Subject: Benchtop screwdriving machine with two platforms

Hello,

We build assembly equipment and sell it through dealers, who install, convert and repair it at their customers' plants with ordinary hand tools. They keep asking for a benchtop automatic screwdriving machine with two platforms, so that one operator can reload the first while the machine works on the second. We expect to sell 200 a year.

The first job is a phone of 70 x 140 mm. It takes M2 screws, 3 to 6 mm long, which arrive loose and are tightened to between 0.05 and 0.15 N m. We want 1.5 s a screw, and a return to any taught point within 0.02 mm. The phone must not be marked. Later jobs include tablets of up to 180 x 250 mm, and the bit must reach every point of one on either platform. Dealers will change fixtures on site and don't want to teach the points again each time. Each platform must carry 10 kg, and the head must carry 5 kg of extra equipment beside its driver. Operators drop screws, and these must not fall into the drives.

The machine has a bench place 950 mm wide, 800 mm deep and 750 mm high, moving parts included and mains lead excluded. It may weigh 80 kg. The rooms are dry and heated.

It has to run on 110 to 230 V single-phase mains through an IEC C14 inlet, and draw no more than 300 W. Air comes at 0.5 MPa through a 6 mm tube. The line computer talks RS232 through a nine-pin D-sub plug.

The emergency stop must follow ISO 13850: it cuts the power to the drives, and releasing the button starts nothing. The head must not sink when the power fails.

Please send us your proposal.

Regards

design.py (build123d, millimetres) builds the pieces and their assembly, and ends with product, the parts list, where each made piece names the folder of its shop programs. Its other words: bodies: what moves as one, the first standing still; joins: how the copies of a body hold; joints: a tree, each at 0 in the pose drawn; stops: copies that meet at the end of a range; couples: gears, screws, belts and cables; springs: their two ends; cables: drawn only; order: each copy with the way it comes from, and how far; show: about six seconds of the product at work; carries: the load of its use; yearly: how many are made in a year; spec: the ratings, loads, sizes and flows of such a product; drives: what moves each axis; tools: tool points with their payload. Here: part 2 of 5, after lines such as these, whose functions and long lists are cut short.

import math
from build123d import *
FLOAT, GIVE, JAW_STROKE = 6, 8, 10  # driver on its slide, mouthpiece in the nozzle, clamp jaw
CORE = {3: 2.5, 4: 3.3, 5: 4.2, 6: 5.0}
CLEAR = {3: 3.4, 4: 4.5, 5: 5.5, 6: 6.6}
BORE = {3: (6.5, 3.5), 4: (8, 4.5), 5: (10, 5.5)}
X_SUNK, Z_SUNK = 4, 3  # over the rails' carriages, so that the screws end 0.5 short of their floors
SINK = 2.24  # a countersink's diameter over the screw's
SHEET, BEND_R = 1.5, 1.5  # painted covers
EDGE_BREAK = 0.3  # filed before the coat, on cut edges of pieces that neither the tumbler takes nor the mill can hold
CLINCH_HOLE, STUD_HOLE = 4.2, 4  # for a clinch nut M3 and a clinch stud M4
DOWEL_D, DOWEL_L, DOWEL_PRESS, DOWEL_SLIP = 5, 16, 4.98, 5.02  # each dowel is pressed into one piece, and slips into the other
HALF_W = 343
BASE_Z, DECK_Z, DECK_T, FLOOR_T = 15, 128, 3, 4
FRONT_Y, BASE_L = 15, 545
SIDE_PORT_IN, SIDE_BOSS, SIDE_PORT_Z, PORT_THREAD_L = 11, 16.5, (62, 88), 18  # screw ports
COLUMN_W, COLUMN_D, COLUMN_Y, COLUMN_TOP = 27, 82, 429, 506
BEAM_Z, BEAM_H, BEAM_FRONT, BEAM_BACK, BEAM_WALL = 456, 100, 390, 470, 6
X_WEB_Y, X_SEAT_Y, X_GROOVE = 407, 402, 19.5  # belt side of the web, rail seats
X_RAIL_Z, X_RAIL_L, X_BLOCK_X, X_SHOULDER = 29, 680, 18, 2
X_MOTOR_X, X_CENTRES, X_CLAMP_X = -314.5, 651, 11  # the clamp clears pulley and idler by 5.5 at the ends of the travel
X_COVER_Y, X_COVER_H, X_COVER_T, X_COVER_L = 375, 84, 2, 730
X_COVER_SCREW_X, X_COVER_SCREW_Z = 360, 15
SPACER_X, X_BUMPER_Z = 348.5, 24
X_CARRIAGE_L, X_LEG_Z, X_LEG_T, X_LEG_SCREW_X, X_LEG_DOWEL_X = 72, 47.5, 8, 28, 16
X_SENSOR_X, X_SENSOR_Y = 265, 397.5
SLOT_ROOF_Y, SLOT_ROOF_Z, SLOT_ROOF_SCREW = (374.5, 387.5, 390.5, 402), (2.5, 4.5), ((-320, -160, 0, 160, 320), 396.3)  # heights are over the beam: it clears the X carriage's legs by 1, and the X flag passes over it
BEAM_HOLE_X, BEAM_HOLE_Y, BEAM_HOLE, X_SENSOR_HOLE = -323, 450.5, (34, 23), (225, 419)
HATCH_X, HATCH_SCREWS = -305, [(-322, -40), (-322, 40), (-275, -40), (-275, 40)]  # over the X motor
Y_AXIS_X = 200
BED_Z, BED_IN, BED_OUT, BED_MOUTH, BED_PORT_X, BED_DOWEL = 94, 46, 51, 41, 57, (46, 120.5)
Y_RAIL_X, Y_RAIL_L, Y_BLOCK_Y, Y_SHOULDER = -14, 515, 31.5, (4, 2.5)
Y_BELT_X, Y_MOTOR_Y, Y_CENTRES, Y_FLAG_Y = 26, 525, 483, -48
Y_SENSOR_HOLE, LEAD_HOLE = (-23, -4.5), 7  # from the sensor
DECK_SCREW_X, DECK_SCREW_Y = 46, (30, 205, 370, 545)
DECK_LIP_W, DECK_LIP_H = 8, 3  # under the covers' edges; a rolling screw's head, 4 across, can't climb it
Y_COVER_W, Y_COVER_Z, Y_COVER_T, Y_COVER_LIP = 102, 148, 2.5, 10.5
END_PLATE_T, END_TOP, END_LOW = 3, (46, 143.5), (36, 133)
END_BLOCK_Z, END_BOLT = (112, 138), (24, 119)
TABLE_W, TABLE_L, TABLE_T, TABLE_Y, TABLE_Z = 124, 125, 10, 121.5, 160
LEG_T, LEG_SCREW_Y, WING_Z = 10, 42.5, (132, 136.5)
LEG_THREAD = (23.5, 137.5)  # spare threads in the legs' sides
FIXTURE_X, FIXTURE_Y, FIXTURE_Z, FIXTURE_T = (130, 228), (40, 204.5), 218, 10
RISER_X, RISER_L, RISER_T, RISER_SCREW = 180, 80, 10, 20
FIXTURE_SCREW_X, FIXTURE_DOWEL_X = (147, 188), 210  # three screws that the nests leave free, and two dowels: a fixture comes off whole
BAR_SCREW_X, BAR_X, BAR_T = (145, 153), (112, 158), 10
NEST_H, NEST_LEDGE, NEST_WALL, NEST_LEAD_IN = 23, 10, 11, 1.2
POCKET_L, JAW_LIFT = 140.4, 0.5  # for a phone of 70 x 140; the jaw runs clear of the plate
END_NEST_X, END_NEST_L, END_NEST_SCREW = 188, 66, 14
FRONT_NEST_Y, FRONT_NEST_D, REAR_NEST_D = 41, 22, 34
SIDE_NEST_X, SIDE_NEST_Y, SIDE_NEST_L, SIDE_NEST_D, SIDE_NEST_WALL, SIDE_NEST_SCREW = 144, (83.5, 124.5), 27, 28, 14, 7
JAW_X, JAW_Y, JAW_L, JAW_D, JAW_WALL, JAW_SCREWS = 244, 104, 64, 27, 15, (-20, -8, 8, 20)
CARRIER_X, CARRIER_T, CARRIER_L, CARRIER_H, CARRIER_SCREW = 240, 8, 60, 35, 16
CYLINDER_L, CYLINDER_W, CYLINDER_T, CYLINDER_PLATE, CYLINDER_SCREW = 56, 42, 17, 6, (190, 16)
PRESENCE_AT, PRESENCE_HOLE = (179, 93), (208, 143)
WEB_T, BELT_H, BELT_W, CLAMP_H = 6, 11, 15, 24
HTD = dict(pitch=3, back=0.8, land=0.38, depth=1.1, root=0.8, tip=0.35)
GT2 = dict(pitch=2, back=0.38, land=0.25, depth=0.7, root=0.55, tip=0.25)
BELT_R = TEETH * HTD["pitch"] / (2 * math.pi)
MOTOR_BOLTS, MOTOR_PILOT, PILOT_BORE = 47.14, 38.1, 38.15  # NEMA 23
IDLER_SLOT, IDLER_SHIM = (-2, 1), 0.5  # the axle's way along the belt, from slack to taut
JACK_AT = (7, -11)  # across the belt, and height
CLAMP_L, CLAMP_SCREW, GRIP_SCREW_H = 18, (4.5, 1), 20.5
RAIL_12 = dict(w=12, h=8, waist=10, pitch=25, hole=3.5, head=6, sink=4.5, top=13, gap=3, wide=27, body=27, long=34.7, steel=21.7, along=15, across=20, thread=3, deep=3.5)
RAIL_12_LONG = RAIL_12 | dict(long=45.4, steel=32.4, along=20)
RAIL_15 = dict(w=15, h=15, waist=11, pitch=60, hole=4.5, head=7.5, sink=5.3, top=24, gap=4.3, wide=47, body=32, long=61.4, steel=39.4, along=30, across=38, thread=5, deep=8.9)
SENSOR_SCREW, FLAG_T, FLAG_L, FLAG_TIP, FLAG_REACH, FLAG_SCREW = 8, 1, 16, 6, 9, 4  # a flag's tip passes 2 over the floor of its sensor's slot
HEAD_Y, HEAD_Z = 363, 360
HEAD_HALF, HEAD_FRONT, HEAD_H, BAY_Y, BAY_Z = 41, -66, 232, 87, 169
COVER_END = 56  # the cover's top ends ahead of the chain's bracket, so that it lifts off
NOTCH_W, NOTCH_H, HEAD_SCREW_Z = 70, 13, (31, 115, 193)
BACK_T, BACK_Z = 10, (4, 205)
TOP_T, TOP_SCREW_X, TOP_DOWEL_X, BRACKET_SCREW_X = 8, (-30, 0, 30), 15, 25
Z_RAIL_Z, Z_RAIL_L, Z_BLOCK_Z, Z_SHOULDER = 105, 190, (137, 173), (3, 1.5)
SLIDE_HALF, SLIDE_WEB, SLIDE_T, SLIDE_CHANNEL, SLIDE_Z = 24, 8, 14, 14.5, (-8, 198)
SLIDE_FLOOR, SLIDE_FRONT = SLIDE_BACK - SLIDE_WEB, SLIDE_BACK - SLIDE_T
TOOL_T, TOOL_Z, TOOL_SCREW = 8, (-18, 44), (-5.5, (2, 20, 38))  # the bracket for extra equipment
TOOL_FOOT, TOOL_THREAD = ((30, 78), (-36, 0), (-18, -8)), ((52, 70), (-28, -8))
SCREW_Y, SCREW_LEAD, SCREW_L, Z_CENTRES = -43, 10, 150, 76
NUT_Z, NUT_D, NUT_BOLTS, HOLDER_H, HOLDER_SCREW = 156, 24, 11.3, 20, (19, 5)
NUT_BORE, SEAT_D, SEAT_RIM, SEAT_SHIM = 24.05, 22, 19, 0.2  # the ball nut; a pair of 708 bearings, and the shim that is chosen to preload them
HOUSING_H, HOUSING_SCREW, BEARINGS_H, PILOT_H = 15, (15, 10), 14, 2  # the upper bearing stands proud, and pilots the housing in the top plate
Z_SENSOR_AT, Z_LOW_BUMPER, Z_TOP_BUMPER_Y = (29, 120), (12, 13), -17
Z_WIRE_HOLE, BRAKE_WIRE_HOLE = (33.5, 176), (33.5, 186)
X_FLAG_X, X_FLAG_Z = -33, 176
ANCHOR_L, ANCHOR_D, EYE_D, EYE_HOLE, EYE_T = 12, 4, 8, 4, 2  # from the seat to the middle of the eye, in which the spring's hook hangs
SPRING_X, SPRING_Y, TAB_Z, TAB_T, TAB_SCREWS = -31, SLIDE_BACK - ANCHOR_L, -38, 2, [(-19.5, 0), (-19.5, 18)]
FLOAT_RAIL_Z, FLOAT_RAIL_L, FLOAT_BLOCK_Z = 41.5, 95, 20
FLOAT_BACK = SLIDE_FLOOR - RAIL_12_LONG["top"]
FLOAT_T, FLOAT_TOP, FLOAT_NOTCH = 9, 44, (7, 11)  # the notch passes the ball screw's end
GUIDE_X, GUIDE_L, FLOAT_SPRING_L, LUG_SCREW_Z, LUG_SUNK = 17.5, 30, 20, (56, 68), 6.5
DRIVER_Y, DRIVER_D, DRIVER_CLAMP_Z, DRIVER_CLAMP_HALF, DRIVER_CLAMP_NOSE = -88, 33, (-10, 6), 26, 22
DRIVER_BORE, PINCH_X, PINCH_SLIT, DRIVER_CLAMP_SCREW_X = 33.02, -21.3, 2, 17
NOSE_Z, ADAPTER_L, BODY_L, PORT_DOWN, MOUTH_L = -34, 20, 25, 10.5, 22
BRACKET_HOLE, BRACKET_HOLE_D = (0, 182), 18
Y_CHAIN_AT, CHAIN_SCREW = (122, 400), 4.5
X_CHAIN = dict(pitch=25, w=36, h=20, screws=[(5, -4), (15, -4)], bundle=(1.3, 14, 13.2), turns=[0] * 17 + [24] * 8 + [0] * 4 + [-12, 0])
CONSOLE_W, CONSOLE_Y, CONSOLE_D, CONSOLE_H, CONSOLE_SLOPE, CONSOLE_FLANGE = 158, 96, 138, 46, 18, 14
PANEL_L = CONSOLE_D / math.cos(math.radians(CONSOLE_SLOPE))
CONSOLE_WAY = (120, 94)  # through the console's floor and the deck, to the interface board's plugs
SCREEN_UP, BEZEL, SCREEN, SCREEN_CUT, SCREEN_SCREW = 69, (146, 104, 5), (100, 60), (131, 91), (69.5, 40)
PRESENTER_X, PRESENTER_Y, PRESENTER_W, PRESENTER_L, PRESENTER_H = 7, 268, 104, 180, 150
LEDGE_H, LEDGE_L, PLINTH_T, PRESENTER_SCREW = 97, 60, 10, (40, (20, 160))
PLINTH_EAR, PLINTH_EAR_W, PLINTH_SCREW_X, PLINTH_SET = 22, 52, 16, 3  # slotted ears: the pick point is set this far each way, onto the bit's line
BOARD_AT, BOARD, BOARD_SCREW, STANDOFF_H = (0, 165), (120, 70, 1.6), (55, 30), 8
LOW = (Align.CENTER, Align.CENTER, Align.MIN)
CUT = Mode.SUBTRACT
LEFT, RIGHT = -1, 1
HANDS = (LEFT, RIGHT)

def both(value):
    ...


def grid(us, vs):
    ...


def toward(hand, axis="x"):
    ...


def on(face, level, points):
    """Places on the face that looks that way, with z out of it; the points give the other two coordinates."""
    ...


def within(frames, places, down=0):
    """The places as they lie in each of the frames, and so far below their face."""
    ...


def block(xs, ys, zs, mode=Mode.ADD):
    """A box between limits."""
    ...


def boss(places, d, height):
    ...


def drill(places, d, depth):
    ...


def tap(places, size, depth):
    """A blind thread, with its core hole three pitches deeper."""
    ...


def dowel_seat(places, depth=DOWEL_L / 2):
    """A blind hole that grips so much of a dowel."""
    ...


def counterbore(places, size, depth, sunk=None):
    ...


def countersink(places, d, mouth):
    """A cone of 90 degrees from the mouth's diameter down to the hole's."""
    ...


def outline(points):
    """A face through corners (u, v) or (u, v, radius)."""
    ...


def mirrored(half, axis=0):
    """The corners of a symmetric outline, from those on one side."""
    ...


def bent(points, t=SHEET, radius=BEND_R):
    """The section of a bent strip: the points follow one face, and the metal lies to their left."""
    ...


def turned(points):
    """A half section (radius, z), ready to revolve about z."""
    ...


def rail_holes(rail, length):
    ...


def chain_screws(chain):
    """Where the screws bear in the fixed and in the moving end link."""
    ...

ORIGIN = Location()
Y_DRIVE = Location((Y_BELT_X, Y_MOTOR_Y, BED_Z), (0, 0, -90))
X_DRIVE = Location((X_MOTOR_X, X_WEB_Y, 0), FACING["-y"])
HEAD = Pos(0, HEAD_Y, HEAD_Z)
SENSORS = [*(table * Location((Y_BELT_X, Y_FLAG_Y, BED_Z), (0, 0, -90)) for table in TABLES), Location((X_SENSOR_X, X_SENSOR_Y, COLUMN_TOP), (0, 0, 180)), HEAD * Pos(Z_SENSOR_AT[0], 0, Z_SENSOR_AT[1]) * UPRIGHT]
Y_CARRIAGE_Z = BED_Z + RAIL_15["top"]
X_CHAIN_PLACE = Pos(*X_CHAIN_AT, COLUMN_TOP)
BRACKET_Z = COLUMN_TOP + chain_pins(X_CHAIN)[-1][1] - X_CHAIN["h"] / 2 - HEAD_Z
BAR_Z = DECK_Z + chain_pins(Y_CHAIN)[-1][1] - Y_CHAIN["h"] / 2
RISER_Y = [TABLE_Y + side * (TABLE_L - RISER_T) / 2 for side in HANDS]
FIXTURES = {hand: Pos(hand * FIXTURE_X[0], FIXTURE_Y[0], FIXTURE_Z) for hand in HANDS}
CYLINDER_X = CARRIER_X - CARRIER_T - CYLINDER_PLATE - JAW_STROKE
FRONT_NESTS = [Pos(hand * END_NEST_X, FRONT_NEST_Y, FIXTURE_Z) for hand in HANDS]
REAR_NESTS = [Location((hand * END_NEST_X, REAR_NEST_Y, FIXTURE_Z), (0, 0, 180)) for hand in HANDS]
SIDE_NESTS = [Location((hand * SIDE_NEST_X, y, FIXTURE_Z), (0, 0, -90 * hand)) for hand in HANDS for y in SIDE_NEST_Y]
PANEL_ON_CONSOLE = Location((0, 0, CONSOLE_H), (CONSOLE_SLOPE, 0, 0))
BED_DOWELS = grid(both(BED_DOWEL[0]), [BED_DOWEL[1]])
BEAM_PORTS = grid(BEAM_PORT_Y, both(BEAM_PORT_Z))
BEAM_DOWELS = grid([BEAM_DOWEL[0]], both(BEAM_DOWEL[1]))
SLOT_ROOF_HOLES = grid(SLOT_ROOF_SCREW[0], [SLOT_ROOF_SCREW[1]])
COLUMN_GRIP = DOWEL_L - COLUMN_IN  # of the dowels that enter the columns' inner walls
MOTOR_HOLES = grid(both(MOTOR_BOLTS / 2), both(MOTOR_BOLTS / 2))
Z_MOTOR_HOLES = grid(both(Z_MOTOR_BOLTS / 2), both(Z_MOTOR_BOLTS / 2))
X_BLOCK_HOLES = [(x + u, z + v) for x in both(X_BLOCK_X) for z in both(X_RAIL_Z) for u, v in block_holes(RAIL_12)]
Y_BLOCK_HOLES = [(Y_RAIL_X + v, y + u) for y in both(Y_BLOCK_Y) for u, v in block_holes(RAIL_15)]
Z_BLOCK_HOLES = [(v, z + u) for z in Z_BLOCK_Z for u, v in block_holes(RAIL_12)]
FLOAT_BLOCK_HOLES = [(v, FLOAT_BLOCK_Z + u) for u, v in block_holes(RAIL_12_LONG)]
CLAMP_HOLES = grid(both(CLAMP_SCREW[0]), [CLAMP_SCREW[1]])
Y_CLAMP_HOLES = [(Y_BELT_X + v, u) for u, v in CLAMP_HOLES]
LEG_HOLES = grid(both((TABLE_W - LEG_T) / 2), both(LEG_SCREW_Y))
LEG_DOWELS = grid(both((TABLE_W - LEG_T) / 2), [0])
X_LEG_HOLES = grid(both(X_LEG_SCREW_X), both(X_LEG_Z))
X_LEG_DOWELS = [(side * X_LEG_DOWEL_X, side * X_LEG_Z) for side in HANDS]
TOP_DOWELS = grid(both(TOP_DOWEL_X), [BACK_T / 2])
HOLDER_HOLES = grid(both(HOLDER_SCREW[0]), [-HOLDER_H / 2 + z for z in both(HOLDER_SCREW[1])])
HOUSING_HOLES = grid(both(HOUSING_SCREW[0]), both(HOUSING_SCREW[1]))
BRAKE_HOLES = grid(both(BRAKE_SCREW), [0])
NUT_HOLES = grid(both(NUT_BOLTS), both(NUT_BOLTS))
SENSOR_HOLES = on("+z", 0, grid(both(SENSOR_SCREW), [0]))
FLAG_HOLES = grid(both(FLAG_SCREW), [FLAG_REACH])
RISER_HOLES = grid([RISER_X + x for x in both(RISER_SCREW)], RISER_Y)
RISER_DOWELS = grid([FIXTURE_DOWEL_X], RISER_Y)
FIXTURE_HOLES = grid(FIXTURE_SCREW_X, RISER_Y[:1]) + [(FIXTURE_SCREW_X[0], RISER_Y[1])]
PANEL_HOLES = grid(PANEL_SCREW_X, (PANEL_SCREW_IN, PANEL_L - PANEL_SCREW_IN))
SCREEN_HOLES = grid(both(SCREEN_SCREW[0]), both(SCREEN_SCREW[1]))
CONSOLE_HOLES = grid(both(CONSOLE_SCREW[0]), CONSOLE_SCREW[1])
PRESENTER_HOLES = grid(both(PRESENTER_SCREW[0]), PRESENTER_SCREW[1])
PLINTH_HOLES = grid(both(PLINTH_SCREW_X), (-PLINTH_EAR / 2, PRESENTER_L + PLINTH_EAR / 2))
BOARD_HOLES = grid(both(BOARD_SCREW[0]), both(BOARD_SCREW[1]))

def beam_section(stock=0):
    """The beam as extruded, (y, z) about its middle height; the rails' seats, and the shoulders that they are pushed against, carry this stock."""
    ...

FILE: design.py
def make_beam():
    here, top, pad = [Pos(0, 0, -BEAM_Z)], BEAM_H / 2, X_WEB_Y + WEB_T - X_SEAT_Y
    with BuildPart() as beam:
        extrude(Plane.YZ * beam_section(), amount=HALF_W, both=True)
        drill(on("-x", -HALF_W, BEAM_PORTS) + on("+x", HALF_W, BEAM_PORTS), 6, PORT_THREAD_L)
        dowel_seat(on("-x", -HALF_W, BEAM_DOWELS) + on("+x", HALF_W, BEAM_DOWELS), COLUMN_GRIP)
        drill(on("-y", X_SEAT_Y, grid(rail_holes(RAIL_12, X_RAIL_L), both(X_RAIL_Z))), 3, pad)
        drill([X_DRIVE * Pos(0, 0, pad - WEB_T)], PILOT_BORE, pad)
        drill(within([X_DRIVE], on("-z", -WEB_T, MOTOR_HOLES)), 5, pad)
        with BuildSketch(Plane(X_DRIVE)):  # the idler's axle slides here
            with Locations((X_CENTRES + sum(IDLER_SLOT) / 2, 0)):
                SlotCenterToCenter(IDLER_SLOT[1] - IDLER_SLOT[0], CLEAR[5])
        extrude(amount=-WEB_T, mode=CUT)
        with BuildSketch(Plane.XZ.offset(-BEAM_BACK)):  # the motor goes in from behind
            with Locations((X_MOTOR_X - 6, 0)):
                RectangleRounded(72, 70, 5)
        extrude(amount=BEAM_WALL, mode=CUT)
        drill(on("+y", BEAM_BACK, HATCH_SCREWS), 3, BEAM_WALL)
        drill(on("+z", top, SLOT_ROOF_HOLES), 3, BEAM_WALL)
        with BuildSketch(Plane.XY.offset(top)):
            with Locations((BEAM_HOLE_X, BEAM_HOLE_Y)):
                RectangleRounded(*BEAM_HOLE, 5)
            with Locations(X_SENSOR_HOLE):
                Circle(LEAD_HOLE / 2)
        extrude(amount=-BEAM_WALL, mode=CUT)
        drill(within(here, within([X_CHAIN_PLACE], chain_screws(X_CHAIN)[0], 2) + within([SENSORS[2]], SENSOR_HOLES)), 3, BEAM_WALL)
    return beam.part


def make_motor_hatch():
    with BuildPart() as hatch:
        with BuildSketch(Plane.XZ):
            RectangleRounded(74, 92, 4)
        extrude(amount=-SHEET)
        drill(on("+y", SHEET, [(x - HATCH_X, z) for x, z in HATCH_SCREWS]), CLEAR[3], SHEET)
    return hatch.part


def x_cover_section():
    """The beam's front cover as extruded, (y, z) from the middle of its face."""
    half, t = X_COVER_H / 2, X_COVER_T
    return outline(mirrored([(0, half - 14), (0.5, half - 13.3), (0, half - 12.6), (0, half - 8, 3), (5, half, 2), (8, half, 0.5), (8, half - t, 0.5), (6.1, half - t), (t, half - 8.6, 1)], axis=1))


def make_x_cover():
    with BuildPart() as cover:
        extrude(Plane.YZ * x_cover_section(), amount=X_COVER_L / 2, both=True)
        chamfer(cover.edges().group_by(Axis.X)[0] + cover.edges().group_by(Axis.X)[-1], EDGE_BREAK)
        drill(on("-y", 0, grid(both(X_COVER_SCREW_X), both(X_COVER_SCREW_Z))), CLEAR[4], X_COVER_T)
    return cover.part


SPACER_T = COLUMN_Y - COLUMN_D / 2 - X_COVER_Y - X_COVER_T
X_BUMPER_SEATS = on("-x", 0, grid([SPACER_T / 2], both(X_BUMPER_Z)))


def make_cover_spacer():
    """Closes an end of the front cover, and carries two bumpers."""
    half = X_COVER_H / 2 - X_COVER_T
    with BuildPart() as spacer:
        extrude(Plane.YZ * outline(mirrored([(0, half - 7.4), (4.5, half - 0.2), (SPACER_T, half - 0.2)], axis=1)), amount=X_COVER_L / 2 - SPACER_X, dir=(1, 0, 0))
        drill(on("-y", 0, grid([X_COVER_SCREW_X - SPACER_X], both(X_COVER_SCREW_Z))), CLEAR[4], SPACER_T)
        tap(X_BUMPER_SEATS, 3, 7)
    return spacer.part


def make_slot_roof():
    """Lies on the beam and roofs its upper slot; it is notched for the X sensor."""
    (front, column_front, foot, rear), (low, top) = SLOT_ROOF_Y, SLOT_ROOF_Z
    places = on("+z", top, SLOT_ROOF_HOLES)
    with BuildPart() as roof:
        block(both(SPACER_X + 0.5), (front, column_front), (low, top))
        block(both(HALF_W - 1), (column_front, rear), (low, top))
        block(both(HALF_W - 1), (foot, rear), (0, low))
        block((X_SENSOR_X - 13, X_SENSOR_X + 13), (foot, rear), (0, top), CUT)
        drill(places, CLEAR[3], top)
        countersink(places, CLEAR[3], 3 * SINK)
    return roof.part


X_CARRIAGE_Y = X_SEAT_Y - RAIL_12["top"]
X_CARRIAGE_T = X_CARRIAGE_Y - X_COVER_Y - X_COVER_T - 1
WING_T, CLAMP_SEAT = 5, X_WEB_Y - CLAMP_H - X_CARRIAGE_Y


def make_x_carriage():
    """Its wings pass out through the slots above and below the cover; y is from the face on the blocks."""
    leg = HEAD_Y + BACK_T - X_CARRIAGE_Y
    inner, outer, body = X_LEG_Z - X_LEG_T / 2, X_LEG_Z + X_LEG_T / 2, 32
    with BuildPart() as carriage:
        section = mirrored([(CLAMP_SEAT, 14.5), (0, 14.5), (0, outer), (leg, outer), (leg, inner), (-WING_T, inner), (-WING_T, body), (-X_CARRIAGE_T, body)], axis=1)
        extrude(Plane.YZ * outline(section), amount=X_CARRIAGE_L / 2, both=True)
        for x, z in X_BLOCK_HOLES:  # the outer rows are sunk in the wings
            if abs(z) < body:
                counterbore(on("-y", -X_CARRIAGE_T, [(x, z)]), 3, X_CARRIAGE_T, X_SUNK)
            else:
                drill(on("-y", -WING_T, [(x, z)]), CLEAR[3], WING_T)
                countersink(on("-y", -WING_T, [(x, z)]), CLEAR[3], 3 * SINK)
        clamp = on("-y", -X_CARRIAGE_T, [(X_CLAMP_X + u, v) for u, v in CLAMP_HOLES])
        drill(clamp, CLEAR[3], X_CARRIAGE_T)
        countersink(clamp, CLEAR[3], 3 * SINK)
        tap(on("-y", leg, X_LEG_HOLES), 4, 9)
        dowel_seat(on("-y", leg, X_LEG_DOWELS))
    return carriage.part


# ---------------------------------------------------------------- belt drive


BELT_LAND = BELT_R - HTD["land"] - 0.01
SLIT_FLOOR, CLAMP_JAW_H = BELT_H - BELT_W / 2 - 0.2, BELT_H + BELT_W / 2 + 0.3
CLAMP_BACK, CLAMP_NECK, CLAMP_LOW, CLAMP_LIP = -4, 7.8, 1, (15, 5.5)
BELT_SLIT, BELT_PLATE_T = 3, 2  # the plate squeezes the belt's back of 1.2 down to 1
GROOVE_D, CLAMP_TEETH = 1.7, grid([(k - 2.5) * HTD["pitch"] for k in range(6)], [BELT_LAND - 0.3])  # HTD 3M teeth fill these grooves without play
GRIP_SCREW = on("+y", BELT_LAND + BELT_SLIT, [(0, GRIP_SCREW_H)])


def make_belt_clamp():
    """Six teeth of the belt lie in its grooves. The belt plate hooks behind its lip, and a screw draws the plate onto the belt."""
    (outer, lip), land = CLAMP_LIP, BELT_LAND
    with BuildPart() as clamp:
        section = [(CLAMP_BACK, CLAMP_LOW), (outer, CLAMP_LOW), (outer, lip), (land + BELT_SLIT, lip), (land + BELT_SLIT, SLIT_FLOOR), (land, SLIT_FLOOR), (land, CLAMP_JAW_H),
                   (CLAMP_NECK, CLAMP_JAW_H), (CLAMP_NECK, CLAMP_H), (CLAMP_BACK, CLAMP_H)]
        extrude(Plane.YZ * outline(section), amount=CLAMP_L / 2, both=True)
        drill(on("+z", CLAMP_JAW_H, CLAMP_TEETH), GROOVE_D, CLAMP_JAW_H - SLIT_FLOOR)
        tap(on("+z", CLAMP_H, CLAMP_HOLES), 3, 9)
        tap(on("+y", CLAMP_NECK, [(0, GRIP_SCREW_H)]), 3, 7)
    return clamp.part


def make_belt_plate():
    """The origin is on its outer face."""
    with BuildPart() as plate:
        block(both(CLAMP_L / 2), (-BELT_PLATE_T, 0), (SLIT_FLOOR + 0.1, CLAMP_H - 0.2))
        drill(on("+y", 0, [(0, GRIP_SCREW_H)]), CLEAR[3], BELT_PLATE_T)
    return plate.part


PULLEY_3M = dict(form=HTD, bore=8, hub=6, face=16, rim=1, flange=22, screw=4)
PULLEY_2M = dict(form=GT2, bore=5, hub=7, face=7, rim=1, flange=16, screw=3)
IDLER_L = PULLEY_3M["face"] + 2 * PULLEY_3M["rim"]
IDLER_H = BELT_H - IDLER_L / 2
FOOT_D, FOOT_STEP, FOOT_HOLE = 14, (6.8, 0.8), 5.2  # the step, and a shim under the axle's head, bear on the idler's inner rings only


def make_idler_foot():
    with BuildPart() as foot:
        boss([ORIGIN], FOOT_D, IDLER_H - FOOT_STEP[1])
        boss([ORIGIN], FOOT_STEP[0], IDLER_H)
        drill(on("+z", IDLER_H, [(0, 0)]), FOOT_HOLE, IDLER_H)
    return foot.part


def make_tension_block():
    """The axle's nut behind the web; the jack screw draws it along the slot."""
    with BuildPart() as nut:
        block((-14, 5), (-8, 13), (-WEB_T - 10, -WEB_T))
        drill(on("+z", -WEB_T, [(0, 0)]), 5, 10)
        drill(on("+x", 5, [JACK_AT]), 4, 19)
    return nut.part


FLAG_SECTION, Z_FLAG_SECTION = ([(FLAG_REACH + 4.5, 0), (-FLAG_T / 2, 0), (-FLAG_T / 2, FLAG_TIP - over)] for over in (CLAMP_H, FLAG_T - SLIDE_FRONT))
X_FLAG_REACH = X_SENSOR_Y - HEAD_Y - BACK_T - FLAG_T / 2
X_FLAG_SECTION = [(0, 5), (0, -15), (X_FLAG_REACH, -15), (X_FLAG_REACH, COLUMN_TOP + FLAG_TIP - HEAD_Z - X_FLAG_Z)]


def angle_flag(section):
    with BuildPart() as flag:
        extrude(Plane.YZ * bent(section, FLAG_T, FLAG_T), amount=FLAG_L / 2, both=True)
        drill(on("+z", 0, FLAG_HOLES), CLEAR[3], FLAG_T)
    return flag.part


def make_flag():
    return angle_flag(FLAG_SECTION)


def make_z_flag():
    return angle_flag(Z_FLAG_SECTION)


def make_x_flag():
    """Reaches from the back plate over the beam and down into the sensor."""
    with BuildPart() as flag:
        extrude(Plane.YZ * bent(X_FLAG_SECTION, FLAG_T, FLAG_T), amount=FLAG_L / 2 - 0.5, both=True)
        drill(on("+y", FLAG_T, grid(both(FLAG_SCREW), [0])), CLEAR[3], FLAG_T)
    return flag.part


# ---------------------------------------------------------------- Y axes


def bed_section(stock=0):
    """The Y bed as extruded; the rail's seat, and the shoulder that it is pushed against, carry this stock."""
    low, top, port = BED_Z - WEB_T, DECK_Z - DECK_T, BED_PORT_X + 6
    with BuildSketch() as section:
        add(outline(mirrored([(port, low, 3), (port, BED_Z + 6, 3), (BED_OUT, BED_Z + 6, 1), (BED_OUT, top, 1), (BED_MOUTH, top, 1), (BED_MOUTH, top - 9, 1), (BED_IN, top - 9, 1), (BED_IN, BED_Z, 0.5)])))
        with Locations((Y_RAIL_X - RAIL_15["w"] / 2 + stock, BED_Z)):
            Rectangle(Y_SHOULDER[0] + stock, Y_SHOULDER[1], align=(Align.MAX, Align.MIN))
        if stock:
            with Locations((Y_RAIL_X, BED_Z)):
                Rectangle(RAIL_15["w"], 2 * stock)
        with Locations(*grid(both(BED_PORT_X), [BED_Z])):
            Circle(CORE[6] / 2, mode=CUT)
    return section.sketch


def make_y_bed():
    here = [Pos(0, -FRONT_Y, 0)]
    drive = here[0] * Y_DRIVE
    with BuildPart() as bed:
        extrude(Plane.XZ * bed_section(), amount=BASE_L, dir=(0, 1, 0))
        ports = grid(both(BED_PORT_X), [BED_Z])
        drill(on("-y", 0, ports) + on("+y", BASE_L, ports), 6, PORT_THREAD_L)
        dowel_seat(on("-y", 0, BED_DOWELS) + on("+y", BASE_L, BED_DOWELS))
        drill(on("+x", BED_OUT, [(TABLE_Y - FRONT_Y, BED_Z + GRIP_SCREW_H)]), 7, BED_OUT - BED_MOUTH)  # the way to the belt plate's screw
        drill(on("+z", BED_Z, grid([Y_RAIL_X], [BASE_L / 2 + y for y in rail_holes(RAIL_15, Y_RAIL_L)])), 4, WEB_T)
        tap(within(here, on("+z", DECK_Z - DECK_T, grid(both(DECK_SCREW_X), DECK_SCREW_Y))), 3, 6.5)
        drill([drive], PILOT_BORE, WEB_T)
        drill(within([drive], on("-z", -WEB_T, [p for p in MOTOR_HOLES if p[1] < 0])), 5, WEB_T)
        tap(within([drive], on("-z", -WEB_T, [p for p in MOTOR_HOLES if p[1] > 0])), 5, 7)
        with BuildSketch(Plane(drive)):  # the idler's axle slides here
            with Locations((Y_CENTRES + sum(IDLER_SLOT) / 2, 0)):
                SlotCenterToCenter(IDLER_SLOT[1] - IDLER_SLOT[0], CLEAR[5])
        extrude(amount=-WEB_T, mode=CUT)
        sensor = Location((Y_BELT_X, TABLE_Y + Y_FLAG_Y - FRONT_Y, BED_Z), (0, 0, -90))
        drill(within([sensor], SENSOR_HOLES), 3, WEB_T)
        drill([sensor * Pos(*Y_SENSOR_HOLE)], LEAD_HOLE, WEB_T)  # the sensor's lead
    return bed.part


def y_cover_section():
    half, t, port = Y_COVER_W / 2, Y_COVER_T, (END_TOP[0], END_TOP[1] - Y_COVER_Z)
    with BuildSketch() as section:
        add(outline(mirrored([(half, 0, 1.5), (half, -Y_COVER_LIP, 0.5), (half - t, -Y_COVER_LIP, 0.5), (half - t, port[1] - 4, 0.5), (port[0] - 4, port[1] - 4, 2), (port[0] - 4, -t, 1)])))
        with Locations(*grid(both(port[0]), [port[1]])):
            Circle(CORE[3] / 2, mode=CUT)
    return section.sketch


def make_y_cover():
    ports = grid(both(END_TOP[0]), [END_TOP[1] - Y_COVER_Z])
    with BuildPart() as cover:
        extrude(Plane.XZ * y_cover_section(), amount=BASE_L, dir=(0, 1, 0))
        drill(on("-y", 0, ports) + on("+y", BASE_L, ports), 3, 10)
    return cover.part


END_HOLES = [(hand * x, z) for hand in HANDS for x, z in (END_TOP, END_LOW)]
END_ARM, END_ARM_HALF, END_BUMPER_Z = 28, 9, 126


def make_y_end_plate():
    with BuildPart() as plate:
        with BuildSketch(Plane.XZ):
            with Locations((0, (Y_COVER_Z - DECK_Z) / 2)):
                RectangleRounded(Y_COVER_W, Y_COVER_Z - DECK_Z, 1.5)
        extrude(amount=END_PLATE_T)
        drill(on("+y", 0, [(x, z - DECK_Z) for x, z in END_HOLES]), CLEAR[3], END_PLATE_T)
    return plate.part


def make_y_end_block():
    """Holds the cover's end plate; its arm carries the bumper."""
    low, high = END_BLOCK_Z
    with BuildPart() as end:
        extrude(outline(mirrored([(BED_MOUTH - 0.5, 0, 1), (BED_MOUTH - 0.5, 12, 1), (END_ARM_HALF, 12, 6), (END_ARM_HALF, END_ARM, 1)])), amount=high - low)
        for size, (x, z) in ((3, END_LOW), (4, END_BOLT)):
            drill(on("-y", 0, grid(both(x), [z - low])), size, 12)
        tap(on("+y", END_ARM, [(0, END_BUMPER_Z - low)]), 3, 7)
    return end.part


Y_BODY_T = WING_Z[1] - Y_CARRIAGE_Z
LEG_TOP = TABLE_Z - TABLE_T


def make_y_carriage():
    """Its wings pass out between deck and cover, and its legs stand up beside the cover."""
    half, body, top = TABLE_W / 2, BED_MOUTH - 1, LEG_TOP - Y_CARRIAGE_Z
    with BuildPart() as carriage:
        section = mirrored([(body, 0), (body, WING_Z[0] - Y_CARRIAGE_Z), (half, WING_Z[0] - Y_CARRIAGE_Z), (half, top), (half - LEG_T, top), (half - LEG_T, Y_BODY_T)])
        extrude(Plane.XZ * outline(section), amount=TABLE_L / 2, both=True)
        counterbore(on("+z", Y_BODY_T, Y_BLOCK_HOLES), 5, Y_BODY_T, BORE[5][1] + DECK_LIP_H)
        counterbore(on("+z", Y_BODY_T, Y_CLAMP_HOLES), 3, Y_BODY_T, BORE[3][1] + DECK_LIP_H)
        tap(on("-z", 0, [(Y_BELT_X - v, Y_FLAG_Y + u) for u, v in FLAG_HOLES]), 3, 7)
        tap(on("+z", top, LEG_HOLES), 4, 9)
        drill(on("+z", top, LEG_DOWELS), DOWEL_PRESS, top - WING_Z[0] + Y_CARRIAGE_Z)
        for hand in HANDS:
            tap(on(toward(hand), hand * half, grid(both(LEG_THREAD[0]), [LEG_THREAD[1] - Y_CARRIAGE_Z])), 3, 5)
    return carriage.part


def make_table():
    """The right table; the left is the same piece, turned half round."""
    with BuildPart() as table:
        with BuildSketch():
            RectangleRounded(TABLE_W, TABLE_L, 1)
        extrude(amount=-TABLE_T)
        counterbore(on("+z", 0, LEG_HOLES), 4, TABLE_T)
        drill(on("+z", 0, LEG_DOWELS + [(x - Y_AXIS_X, y - TABLE_Y) for x, y in RISER_DOWELS]), DOWEL_SLIP, TABLE_T)
        counterbore(on("-z", -TABLE_T, [(x - Y_AXIS_X, y - TABLE_Y) for x, y in RISER_HOLES]), 4, TABLE_T)
        drill(on("+z", 0, grid((38, 52), both(55)) + [(50, 0)]), 3, TABLE_T)  # spare threads for other fixtures
        drill(on("+z", 0, [(38, 0)]), 5, TABLE_T)
    return table.part


# ---------------------------------------------------------------- fixtures

RISER_H = FIXTURE_Z - FIXTURE_T - TABLE_Z
RISER_SEATS = [place for face, level in (("-z", 0), ("+z", RISER_H)) for place in on(face, level, [(FIXTURE_DOWEL_X - RISER_X, 0)])]


def make_riser():
    """Screwed to the table from below; a dowel in each edge carries the table's place up to the fixture."""
    with BuildPart() as riser:
        Box(RISER_L, RISER_T, RISER_H, align=LOW)
        tap(on("-z", 0, grid(both(RISER_SCREW), [0])), 4, 12)
        tap(on("+z", RISER_H, [(x - RISER_X, 0) for x in FIXTURE_SCREW_X]), 5, 13)
        dowel_seat(RISER_SEATS)
        drill(on("-y", -RISER_T / 2, [(x - RISER_X, BAR_Z - BAR_T / 2 - TABLE_Z) for x in BAR_SCREW_X]), 3, RISER_T)
    return riser.part


def make_chain_bar():
    """Carries the moving end of a table's chain; x is from the chain's middle."""
    with BuildPart() as bar:
        block([x - Y_CHAIN_AT[0] for x in BAR_X], both(BAR_T / 2), both(BAR_T / 2))
        drill(on("+z", BAR_T / 2, grid(both(CHAIN_SCREW), [0])), 3, BAR_T)
        drill(on("-y", -BAR_T / 2, [(x - Y_CHAIN_AT[0], 0) for x in BAR_SCREW_X]), CLEAR[3], BAR_T)
    return bar.part


def nest_holes(screw, wall):
    return grid(both(screw), [wall / 2])


END_NEST_HOLES = nest_holes(END_NEST_SCREW, NEST_WALL)
SIDE_NEST_HOLES = nest_holes(SIDE_NEST_SCREW, SIDE_NEST_WALL)
JAW_HOLES = grid(JAW_SCREWS, [JAW_X - CARRIER_X + CARRIER_T / 2])
CYLINDER_HOLES = grid([CYLINDER_SCREW[0] - CYLINDER_X], both(CYLINDER_SCREW[1]))


def fixture_plate(hand):
    side, here = HANDS.index(hand), [FIXTURES[hand].inverse()]
    local = lambda x, y, *radius: (hand * (x - FIXTURE_X[0]), y - FIXTURE_Y[0], *radius)
    (inner, outer), (front, rear), notch = FIXTURE_X, FIXTURE_Y, CARRIER_X - CARRIER_T - JAW_STROKE - 2
    gap = [JAW_Y + y for y in both(CARRIER_L / 2 + 6)]
    with BuildPart() as plate:
        with BuildSketch():
            add(outline([local(*p) for p in [(inner, front, 2), (outer, front, 2), (outer, gap[0], 1), (notch, gap[0], 5.5), (notch, gap[1], 5.5), (outer, gap[1], 1), (outer, rear, 2), (inner, rear, 2)]]))
            with Locations(local(END_NEST_X, 160)):  # slots for other phones' stops
                SlotOverall(40, 6.5, mode=CUT)
            with Locations(local(177, 135)):
                SlotOverall(32, 6.5, rotation=90, mode=CUT)
        extrude(amount=-FIXTURE_T)
        counterbore(on("+z", 0, [local(*p) for p in FIXTURE_HOLES]), 5, FIXTURE_T)
        drill(on("+z", 0, [local(*p) for p in RISER_DOWELS]), DOWEL_SLIP, FIXTURE_T)
        drill(within(here, within([FRONT_NESTS[side], REAR_NESTS[side]], on("+z", 0, END_NEST_HOLES))), 3, FIXTURE_T)
        drill(within(here, within(SIDE_NESTS[2 * side:2 * side + 2], on("+z", 0, SIDE_NEST_HOLES))), 3, FIXTURE_T)
        drill(on("+z", 0, [local(CYLINDER_X + x, JAW_Y + y) for x, y in CYLINDER_HOLES]), CLEAR[4], FIXTURE_T)
        drill(on("+z", 0, [local(*PRESENCE_AT), local(inner + 6, front + 20)]), 3, FIXTURE_T)
        drill(on("+z", 0, [local(*PRESENCE_HOLE)]), LEAD_HOLE, FIXTURE_T)
    return plate.part


def make_fixture_plate_left():
    return fixture_plate(LEFT)


def make_fixture_plate_right():
    return fixture_plate(RIGHT)


def nest_block(length, depth, wall, screws, ledge=NEST_LEDGE, notch=0):
    """The phone lies on the ledge and against the wall; y runs in from the wall's outer face."""
    with BuildPart() as nest:
        with BuildSketch():
            with Locations((0, depth / 2)):
                RectangleRounded(length, depth, 2)
            if notch:
                with Locations((0, notch)):
                    Circle(5.5, mode=CUT)
        extrude(amount=NEST_H)
        step = [(wall - NEST_LEAD_IN, NEST_H), (wall, NEST_H - NEST_LEAD_IN), (wall, ledge), (depth, ledge), (depth, NEST_H)]
        extrude(Plane.YZ * outline(step), amount=length, both=True, mode=CUT)
        counterbore(on("+z", NEST_H, screws), 3, NEST_H)
    return nest.part


def make_front_nest():
    return nest_block(END_NEST_L, FRONT_NEST_D, NEST_WALL, END_NEST_HOLES, notch=RISER_Y[0] - FRONT_NEST_Y)  # the notch frees a screw of the plate


def make_rear_nest():
    return nest_block(END_NEST_L, REAR_NEST_D, NEST_WALL, END_NEST_HOLES)


def make_side_nest():
    return nest_block(SIDE_NEST_L, SIDE_NEST_D, SIDE_NEST_WALL, SIDE_NEST_HOLES)


def make_jaw():
    """Its ledge is level with the nests'."""
    return nest_block(JAW_L, JAW_D, JAW_WALL, JAW_HOLES, NEST_LEDGE - JAW_LIFT)


CARRIER_HOLES = grid(both(CARRIER_SCREW), [-JAW_LIFT - FIXTURE_T - CYLINDER_T / 2])


def make_jaw_carrier():
    with BuildPart() as carrier:
        block((-CARRIER_T, 0), both(CARRIER_L / 2), (-CARRIER_H, 0))
        counterbore(on("+x", 0, CARRIER_HOLES), 3, CARRIER_T)
        tap(on("+z", 0, grid([-CARRIER_T / 2], JAW_SCREWS)), 3, 7)
    return carrier.part


# ---------------------------------------------------------------- head

BACK_HOLES, BACK_DOWELS = ([(x, BEAM_Z + z - HEAD_Z) for x, z in points] for points in (X_LEG_HOLES, X_LEG_DOWELS))

def make_back_plate():
    with BuildPart() as plate:
        block(both(HEAD_HALF), (0, BACK_T), BACK_Z)
        block((-RAIL_12["w"] / 2 - Z_SHOULDER[0], -RAIL_12["w"] / 2), (-Z_SHOULDER[1], 0), BACK_Z)  # the rail is pushed against this rib
        counterbore(on("-y", 0, BACK_HOLES), 4, BACK_T)
        drill(on("-y", 0, BACK_DOWELS), DOWEL_SLIP, BACK_T)
        dowel_seat(on("+z", BACK_Z[1], TOP_DOWELS))
        drill(on("-y", 0, [(0, Z_RAIL_Z + z) for z in rail_holes(RAIL_12, Z_RAIL_L)]), 3, BACK_T)
        drill(on("-y", 0, [Z_LOW_BUMPER, *((Z_SENSOR_AT[0], Z_SENSOR_AT[1] + z) for z in both(SENSOR_SCREW)), *((X_FLAG_X + x, X_FLAG_Z) for x in both(FLAG_SCREW))]), 3, BACK_T)
        drill(on("-y", 0, [Z_WIRE_HOLE, BRAKE_WIRE_HOLE]), LEAD_HOLE, BACK_T)
        tap(on("+z", BACK_Z[1], grid(TOP_SCREW_X, [BACK_T / 2])), 4, 9)
        for hand in HANDS:
            tap(on(toward(hand), hand * HEAD_HALF, grid([BACK_T / 2], HEAD_SCREW_Z)), 3, 6)
    return plate.part


TOP_HOLES = grid(TOP_SCREW_X, [BACK_T / 2 - SCREW_Y])
TOP_END = BAY_Y + 0.5 - SCREW_Y


def make_top_plate():
    """The origin is on the ball screw's axis. The motor slides 1 each way to tension its belt."""
    with BuildPart() as plate:
        with BuildSketch():
            with Locations((0, (TOP_END - 20) / 2)):
                RectangleRounded(2 * HEAD_HALF - 2, TOP_END + 20, 2)
            with Locations((0, Z_CENTRES)):
                SlotCenterToCenter(2, 22.5, rotation=90, mode=CUT)
                with Locations(*Z_MOTOR_HOLES):
                    SlotCenterToCenter(2, CLEAR[3], rotation=90, mode=CUT)
        extrude(amount=TOP_T)
        drill(on("+z", TOP_T, [(0, 0)]), SEAT_RIM, TOP_T)
        drill(on("-z", 0, [(0, 0)]), SEAT_D, PILOT_H)  # centres the bearings' outer rings, and holds them down
        countersink(on("-z", 0, [(0, 0)]), SEAT_D, SEAT_D + 0.6)
        drill(on("+z", TOP_T, [(x, y - SCREW_Y) for x, y in TOP_DOWELS]), DOWEL_SLIP, TOP_T)
        counterbore(on("+z", TOP_T, TOP_HOLES + HOUSING_HOLES), 4, TOP_T)
        drill(on("+z", TOP_T, [(0, Z_TOP_BUMPER_Y - SCREW_Y)]), 3, TOP_T)
        drill(on("+z", TOP_T, [(SPRING_X, SPRING_Y - SCREW_Y)]), 4, TOP_T)
        tap(on("+y", TOP_END, grid(both(BRACKET_SCREW_X), [TOP_T / 2])), 4, 9)
    return plate.part


def make_bearing_housing():
    with BuildPart() as housing:
        with BuildSketch():
            RectangleRounded(42, 30, 3)
        extrude(amount=-HOUSING_H)
        drill([ORIGIN], SEAT_D, BEARINGS_H - PILOT_H + SEAT_SHIM)
        drill([ORIGIN], SEAT_RIM, HOUSING_H)
        countersink([ORIGIN], SEAT_D, SEAT_D + 1)
        tap(on("+z", 0, HOUSING_HOLES), 4, 10)
        tap(on("-z", -HOUSING_H, BRAKE_HOLES), 3, 7.5)
    return housing.part


Z_FLAG_HOLES = [(Z_SENSOR_AT[0] - v, Z_SENSOR_AT[1] + u) for u, v in FLAG_HOLES]
LUG_HOLES = grid([GUIDE_X], LUG_SCREW_Z)
TOOL_HOLES = grid([TOOL_SCREW[0]], TOOL_SCREW[1])


def make_z_slide():
    """A channel, stiff against the bit's thrust; the float's rail lies between its ribs."""
    with BuildPart() as slide:
        block(both(SLIDE_HALF), (-SLIDE_T, 0), SLIDE_Z)
        block(both(SLIDE_CHANNEL), (-SLIDE_T, -SLIDE_WEB), SLIDE_Z, CUT)
        counterbore(on("-y", -SLIDE_WEB, Z_BLOCK_HOLES), 3, SLIDE_WEB, Z_SUNK)
        drill(on("-y", -SLIDE_WEB, [(0, FLOAT_RAIL_Z + z) for z in rail_holes(RAIL_12_LONG, FLOAT_RAIL_L)]), 3, SLIDE_WEB)
        drill(on("-y", -SLIDE_T, [(x, NUT_Z + z) for x, z in HOLDER_HOLES]), 4, SLIDE_T)
        tap(on("-y", -SLIDE_T, Z_FLAG_HOLES) + on("+y", 0, TAB_SCREWS), 3, 7)
        counterbore(on("+y", 0, LUG_HOLES), 3, SLIDE_T, LUG_SUNK)
        tap(on("+x", SLIDE_HALF, TOOL_HOLES), 4, 9)
    return slide.part


def make_tool_bracket():
    """Screwed to the slide's right side; its foot passes under the head cover, with threads for extra equipment."""
    low, top = TOOL_FOOT[2]
    with BuildPart() as bracket:
        block((SLIDE_HALF, SLIDE_HALF + TOOL_T), (-SLIDE_T, 0), TOOL_Z)
        block(*TOOL_FOOT)
        counterbore(on("+x", SLIDE_HALF + TOOL_T, TOOL_HOLES), 4, TOOL_T)
        drill(on("+z", top, grid(*TOOL_THREAD)), 5, top - low)
    return bracket.part


HOLDER_FRONT = -16


def make_nut_holder():
    depth = SLIDE_FRONT - SCREW_Y - HOLDER_FRONT
    with BuildPart() as holder:
        with BuildSketch():
            with Locations((0, HOLDER_FRONT + depth / 2)):
                RectangleRounded(2 * SLIDE_HALF, depth, 1)
        extrude(amount=-HOLDER_H)
        drill([ORIGIN], NUT_BORE, HOLDER_H)
        countersink([ORIGIN], NUT_BORE, NUT_D + 1)
        tap(on("+z", 0, NUT_HOLES), 4, 12)
        drill(on("-y", HOLDER_FRONT, HOLDER_HOLES), CLEAR[4], depth)
    return holder.part


def make_spring_tab():
    with BuildPart() as tab:
        extrude(Plane.XZ * outline([(-15, 24, 2), (-37, 24, 2), (-37, -8), (SPRING_X - 4, TAB_Z - 5, 3), (SPRING_X + 4, TAB_Z - 5, 3), (-24, -8, 3), (-15, -8, 2)]), amount=TAB_T, dir=(0, 1, 0))
        drill(on("-y", 0, TAB_SCREWS), CLEAR[3], TAB_T)
        drill(on("-y", 0, [(SPRING_X, TAB_Z)]), CLEAR[4], TAB_T)
    return tab.part


def make_float_lug():
    """Seats the float's spring; its underside is the float's upper stop. The origin is under the guide screw."""
    reach = SLIDE_FRONT - FLOAT_BACK + FLOAT_T / 2
    with BuildPart() as lug:
        block(both(6.5), (-6, reach), (FLOAT, GUIDE_L))
        drill(on("+z", GUIDE_L, [(0, 0)]), 4.2, GUIDE_L)
        drill(on("-z", FLOAT, [(0, 0)]), 8, FLOAT_SPRING_L - FLOAT)
        tap(on("+y", reach, [(0, z - FLOAT_TOP) for z in LUG_SCREW_Z]), 3, 5.3)
    return lug.part


DRIVER_CLAMP_HOLES = grid(both(DRIVER_CLAMP_SCREW_X), [sum(DRIVER_CLAMP_Z) / 2])


def make_float_plate():
    half, low = FLOAT_NOTCH
    with BuildPart() as plate:
        extrude(Plane.XZ * outline(mirrored([(SLIDE_HALF, DRIVER_CLAMP_Z[0]), (SLIDE_HALF, FLOAT_TOP), (half, FLOAT_TOP), (half, low, 4)])), amount=FLOAT_T, dir=(0, -1, 0))
        drill(on("-y", -FLOAT_T, FLOAT_BLOCK_HOLES), CLEAR[3], FLOAT_T)
        counterbore(on("+y", 0, DRIVER_CLAMP_HOLES), 4, FLOAT_T)
        tap(on("+z", FLOAT_TOP, [(GUIDE_X, -FLOAT_T / 2)]), 3, 7)
    return plate.part


def make_driver_clamp():
    """A slit collar round the driver; the origin is on the driver's axis."""
    (low, high), back = DRIVER_CLAMP_Z, FLOAT_BACK - FLOAT_T - DRIVER_Y
    pinch = [(PINCH_X, (low + high) / 2)]
    with BuildPart() as clamp:
        with BuildSketch(Plane.XY.offset(low)):
            add(outline([(DRIVER_CLAMP_HALF, -DRIVER_CLAMP_NOSE, 10), (DRIVER_CLAMP_HALF, back, 1), (-DRIVER_CLAMP_HALF, back, 1), (-DRIVER_CLAMP_HALF, -DRIVER_CLAMP_NOSE, 1)]))
        extrude(amount=high - low)
        drill(on("+z", high, [(0, 0)]), DRIVER_BORE, high - low)
        countersink(on("+z", high, [(0, 0)]), DRIVER_BORE, DRIVER_D + 1)
        drill(on("-y", -DRIVER_CLAMP_NOSE, pinch), CLEAR[4], DRIVER_CLAMP_NOSE)
        tap(on("-y", 0, pinch), 4, 11)
        block((-DRIVER_CLAMP_HALF, 0), both(PINCH_SLIT / 2), (low, high), CUT)
        tap(on("+y", back, DRIVER_CLAMP_HOLES), 4, 10)
    return clamp.part


ADAPTER_D, ADAPTER_EDGE, ADAPTER_FLATS = 20, 0.5, (17, 7)
WEB_UP, WEB_TOP, WEB_HOLE, SEAL = 8, 11.5, 4.2, (8, 2)
NOSE_THREAD, NOSE_THREAD_L, BODY_THREAD, BODY_THREAD_L = (16, 1), 7, (12, 1), 6.5


def make_nozzle_adapter():
    """Screws onto the driver's fixed nose, with a 17 mm spanner; its web holds the bit's seal and seats the mouthpiece's spring."""
    flats, flats_l = ADAPTER_FLATS
    with BuildPart() as adapter:
        Cylinder(ADAPTER_D / 2, ADAPTER_L, align=LOW)
        chamfer(adapter.edges().filter_by(GeomType.CIRCLE), ADAPTER_EDGE)
        top, bottom = on("+z", ADAPTER_L, [(0, 0)]), on("-z", 0, [(0, 0)])
        drill(top, WEB_HOLE, ADAPTER_L)
        drill(top, SEAL[0], ADAPTER_L - WEB_TOP + SEAL[1])
        for end, (d, pitch), depth, length in ((top, NOSE_THREAD, ADAPTER_L - WEB_TOP, NOSE_THREAD_L), (bottom, BODY_THREAD, WEB_UP, BODY_THREAD_L)):
            drill(end, d - pitch, depth)
            drill(end, d, length)
        for side in HANDS:
            block(both(ADAPTER_D), (side * flats / 2, side * ADAPTER_D), (0, flats_l), CUT)
    return adapter.part


BODY_D, BODY_EDGE = 14, 1
PORT_BOSS_D, PORT_BOSS_L, PORT_FLAT = 19, 11, 8.5  # thicker than the body, to seat the fitting's gasket and to take its thread of 4
NECK_L, NECK_EDGE, NECK_RELIEF, NOZZLE_NUT_H, BODY_BORE, LIP_BORE, LIP_T = 5, 0.5, (10.5, 1.6), 3, 8, 7, 4
BODY_TOP = PORT_BOSS_L / 2 - PORT_DOWN


def make_vacuum_body():
    """Its thread sets the mouth's height on the bit and the way that the hose leaves; a nut locks it, and sealant shuts it."""
    neck, (relief, relief_l), boss_end = BODY_THREAD[0] / 2, NECK_RELIEF, BODY_TOP - PORT_BOSS_L
    with BuildPart() as body:
        revolve(turned([(0, -BODY_L), (BODY_D / 2 - BODY_EDGE, -BODY_L), (BODY_D / 2, BODY_EDGE - BODY_L), (BODY_D / 2, boss_end), (PORT_BOSS_D / 2, boss_end), (PORT_BOSS_D / 2, BODY_TOP),
                        (relief / 2, BODY_TOP), (relief / 2, BODY_TOP + relief_l), (neck, BODY_TOP + relief_l), (neck, NECK_L - NECK_EDGE), (neck - NECK_EDGE, NECK_L), (0, NECK_L)]), Axis.Z)
        drill([Pos(0, 0, NECK_L)], LIP_BORE, NECK_L + BODY_L)
        drill([Pos(0, 0, NECK_L)], BODY_BORE, NECK_L + BODY_L - LIP_T)
        block((-PORT_BOSS_D, -PORT_FLAT), both(PORT_BOSS_D), (boss_end, BODY_TOP), CUT)
        drill(on("-x", -PORT_FLAT, [(0, -PORT_DOWN)]), 5, PORT_FLAT)
    return body.part


MOUTH_TIP, MOUTH_TAPER, MOUTH_D = 5.6, 4, 6.96
HEAD_POCKET, POCKET_LEAD_IN, MOUTH_HOLE = (4.1, 1.2), 0.3, 3.1  # for an M2 head; mouthpiece, bit, and the presenter's rail and disc are changed with the screw's size
COLLAR_D, COLLAR_T, STEM_D, STEM_HOLE, SUCTION_HOLE, SUCTION_Z = 7.94, 3, 6, 4.5, 2, 6
MOUTH_END, STEM_END = -LIP_T - MOUTH_L, BODY_L - LIP_T + WEB_UP - GIVE


def make_mouthpiece():
    """Slides in the vacuum body; the origin is under its collar. Its pocket centres the screw's head, which is drawn square and tight onto the shoulder."""
    mouth_face = on("-z", MOUTH_END, [(0, 0)])
    with BuildPart() as mouth:
        revolve(turned([(0, MOUTH_END), (MOUTH_TIP / 2, MOUTH_END), (MOUTH_D / 2, MOUTH_END + MOUTH_TAPER), (MOUTH_D / 2, 0), (COLLAR_D / 2, 0), (COLLAR_D / 2, COLLAR_T), (STEM_D / 2, COLLAR_T),
                        (STEM_D / 2, STEM_END), (0, STEM_END)]), Axis.Z)
        drill([Pos(0, 0, STEM_END)], MOUTH_HOLE, STEM_END - MOUTH_END)
        drill([Pos(0, 0, STEM_END)], STEM_HOLE, STEM_END + LIP_T)
        drill(mouth_face, *HEAD_POCKET)
        countersink(mouth_face, HEAD_POCKET[0], HEAD_POCKET[0] + 2 * POCKET_LEAD_IN)
        drill(on("-x", -STEM_D / 2, [(0, SUCTION_Z)]), SUCTION_HOLE, STEM_D)
    return mouth.part


def coil(outer, wire, fitted):
    with BuildPart() as spring:
        Cylinder(outer / 2, fitted, align=LOW)
        Cylinder(outer / 2 - wire, fitted, align=LOW, mode=CUT)
    return spring.part


# Springs: outside diameter, wire and fitted length
# The balance spring pulls 7 to 16 N against the 14 N of slide, tool bracket and driver; the brake holds the rest, and the payload, when the power is off.
# The mouthpiece's spring presses 4.3 to 7.5 N, against 2 N of suction. The float's presses 14 to 23 N: with the driver's weight, the bit bears on the screw with 13 to 25 N.
BALANCE_SPRING = (9, 0.9, BACK_Z[1] - ANCHOR_L - TAB_Z - EYE_HOLE)
FLOAT_SPRING = (7, 0.8, FLOAT_SPRING_L)
MOUTH_SPRING = (7.4, 0.6, BODY_L - LIP_T - COLLAR_T + WEB_UP)


def make_balance_spring():
    return coil(*BALANCE_SPRING)


def make_float_spring():
    return coil(*FLOAT_SPRING)


def make_mouthpiece_spring():
    return coil(*MOUTH_SPRING)


HEAD_SECTION = [(COVER_END, HEAD_H), (HEAD_FRONT, HEAD_H), (HEAD_FRONT, 0)]


def make_head_cover():
    with BuildPart() as cover:
        extrude(Plane.YZ * bent(HEAD_SECTION), amount=HEAD_HALF, both=True)
        block(both(NOTCH_W / 2), (HEAD_FRONT, HEAD_FRONT + SHEET), (0, NOTCH_H), CUT)
    return cover.part


def cover_cheek(end, hand):
    with BuildPart() as cheek:
        extrude(Plane.YZ * outline([(HEAD_FRONT, 0), (BACK_T, 0, 1), (BACK_T, BAY_Z, 1), (end, BAY_Z, 1), (end, HEAD_H), (HEAD_FRONT, HEAD_H, BEND_R + SHEET)]), amount=SHEET)
        chamfer(cheek.edges().group_by(Axis.X)[0 if hand == LEFT else -1], EDGE_BREAK)
        drill(on("+x", SHEET, grid([BACK_T / 2], HEAD_SCREW_Z)), CLEAR[3], SHEET)
    return cheek.part


def make_head_cheek():
    return cover_cheek(BAY_Y, LEFT)


def make_short_cheek():
    """The cover's right cheek, which passes in front of the chain."""
    return cover_cheek(COVER_END, RIGHT)


BRACKET_BACK, BRACKET_HALF = BAY_Y + 0.5 + SHEET, HEAD_HALF - 0.5
BRACKET_SECTION = [(BRACKET_BACK, BAY_Z), (BRACKET_BACK, BRACKET_Z), (COVER_END + 1, BRACKET_Z)]
BRACKET_HOLES = grid(both(BRACKET_SCREW_X), [BACK_Z[1] + TOP_T / 2])


def make_chain_bracket():
    """Shuts the back of the motor bay, and carries the moving end of the X chain."""
    with BuildPart() as bracket:
        extrude(Plane.YZ * bent(BRACKET_SECTION), amount=BRACKET_HALF, both=True)
        drill(on("+y", BRACKET_BACK, BRACKET_HOLES), CLEAR[4], SHEET)
        drill(on("+y", BRACKET_BACK, [BRACKET_HOLE]), BRACKET_HOLE_D, SHEET)
        drill(within([HEAD.inverse() * X_CHAIN_PLACE], chain_screws(X_CHAIN)[1], 2), CLINCH_HOLE, SHEET)
    return bracket.part


def make_bay_cheek():
    """Welded to the chain's bracket; it shuts the bay behind the short cheek."""
    with BuildPart() as cheek:
        block((0, SHEET), (COVER_END + 1, BRACKET_BACK), (BAY_Z, HEAD_H))
    return cheek.part


# ---------------------------------------------------------------- console and presenter

RISE, RUN = math.sin(math.radians(CONSOLE_SLOPE)), math.cos(math.radians(CONSOLE_SLOPE))
CONSOLE_BACK = CONSOLE_H + PANEL_L * RISE
CONSOLE_SECTION = [(CONSOLE_FLANGE * RUN, CONSOLE_H + CONSOLE_FLANGE * RISE), (0, CONSOLE_H), (0, 0), (CONSOLE_D, 0), (CONSOLE_D, CONSOLE_BACK), (CONSOLE_D - CONSOLE_FLANGE * RUN, CONSOLE_BACK - CONSOLE_FLANGE * RISE)]


def make_console_body():
    with BuildPart() as body:
        extrude(Plane.YZ * bent(CONSOLE_SECTION), amount=CONSOLE_W / 2 - SHEET, both=True)
        drill(within([PANEL_ON_CONSOLE], on("+z", 0, PANEL_HOLES)), CLINCH_HOLE, SHEET)
        drill(on("+z", SHEET, CONSOLE_HOLES), CLEAR[3], SHEET)
        with BuildSketch():
            with Locations((0, CONSOLE_D / 2)):
                RectangleRounded(*CONSOLE_WAY, 8)
        extrude(amount=SHEET, mode=CUT)
    return body.part


def make_console_cheek():
    with BuildPart() as cheek:
        extrude(Plane.YZ * outline([(*p, BEND_R + SHEET) for p in CONSOLE_SECTION[1:5]]), amount=SHEET)
    return cheek.part


def make_console_panel():
    with BuildPart() as panel:
        with BuildSketch():
            with Locations((0, PANEL_L / 2)):
                RectangleRounded(CONSOLE_W, PANEL_L, 2)
            with Locations((0, SCREEN_UP)):
                RectangleRounded(*SCREEN_CUT, 1, mode=CUT)
        extrude(amount=SHEET)
        drill(on("+z", SHEET, PANEL_HOLES + [(x, SCREEN_UP + y) for x, y in SCREEN_HOLES]), CLEAR[3], SHEET)
    return panel.part


def make_plinth():
    """It is screwed to the presenter from below, and to the deck's hatch through the slots in its ears."""
    half, ear = PRESENTER_W / 2, PLINTH_EAR_W / 2
    with BuildPart() as plinth:
        with BuildSketch():
            add(outline(mirrored([(ear, -PLINTH_EAR, 3), (ear, 0, 7), (half, 0, 2), (half, PRESENTER_L, 2), (ear, PRESENTER_L, 7), (ear, PRESENTER_L + PLINTH_EAR, 3)])))
            with Locations(*PLINTH_HOLES):
                SlotCenterToCenter(2 * PLINTH_SET, CLEAR[3], rotation=90, mode=CUT)
        extrude(amount=PLINTH_T)
        counterbore(on("-z", 0, PRESENTER_HOLES), 4, PLINTH_T)
    return plinth.part


def make_interface_board():
    with BuildPart() as board:
        Box(*BOARD, align=LOW)
        drill(on("+z", BOARD[2], BOARD_HOLES), 3.2, BOARD[2])
    return board.part


# ---------------------------------------------------------------- bought pieces

HEADS = {"ISO4762": {3: (5.5, 3, 2.5), 4: (7, 4, 3), 5: (8.5, 5, 4), 6: (10, 6, 5)}, "ISO7380": {3: (5.7, 1.65, 2), 4: (7.6, 2.2, 2.5), 5: (9.5, 2.75, 3)}, "ISO10642": {3: (6.72, 1.86, 2)}}  # diameter, height, key
SCREW_KINDS = {"Cap screw": "ISO4762", "Button screw": "ISO7380", "Countersunk screw": "ISO10642"}
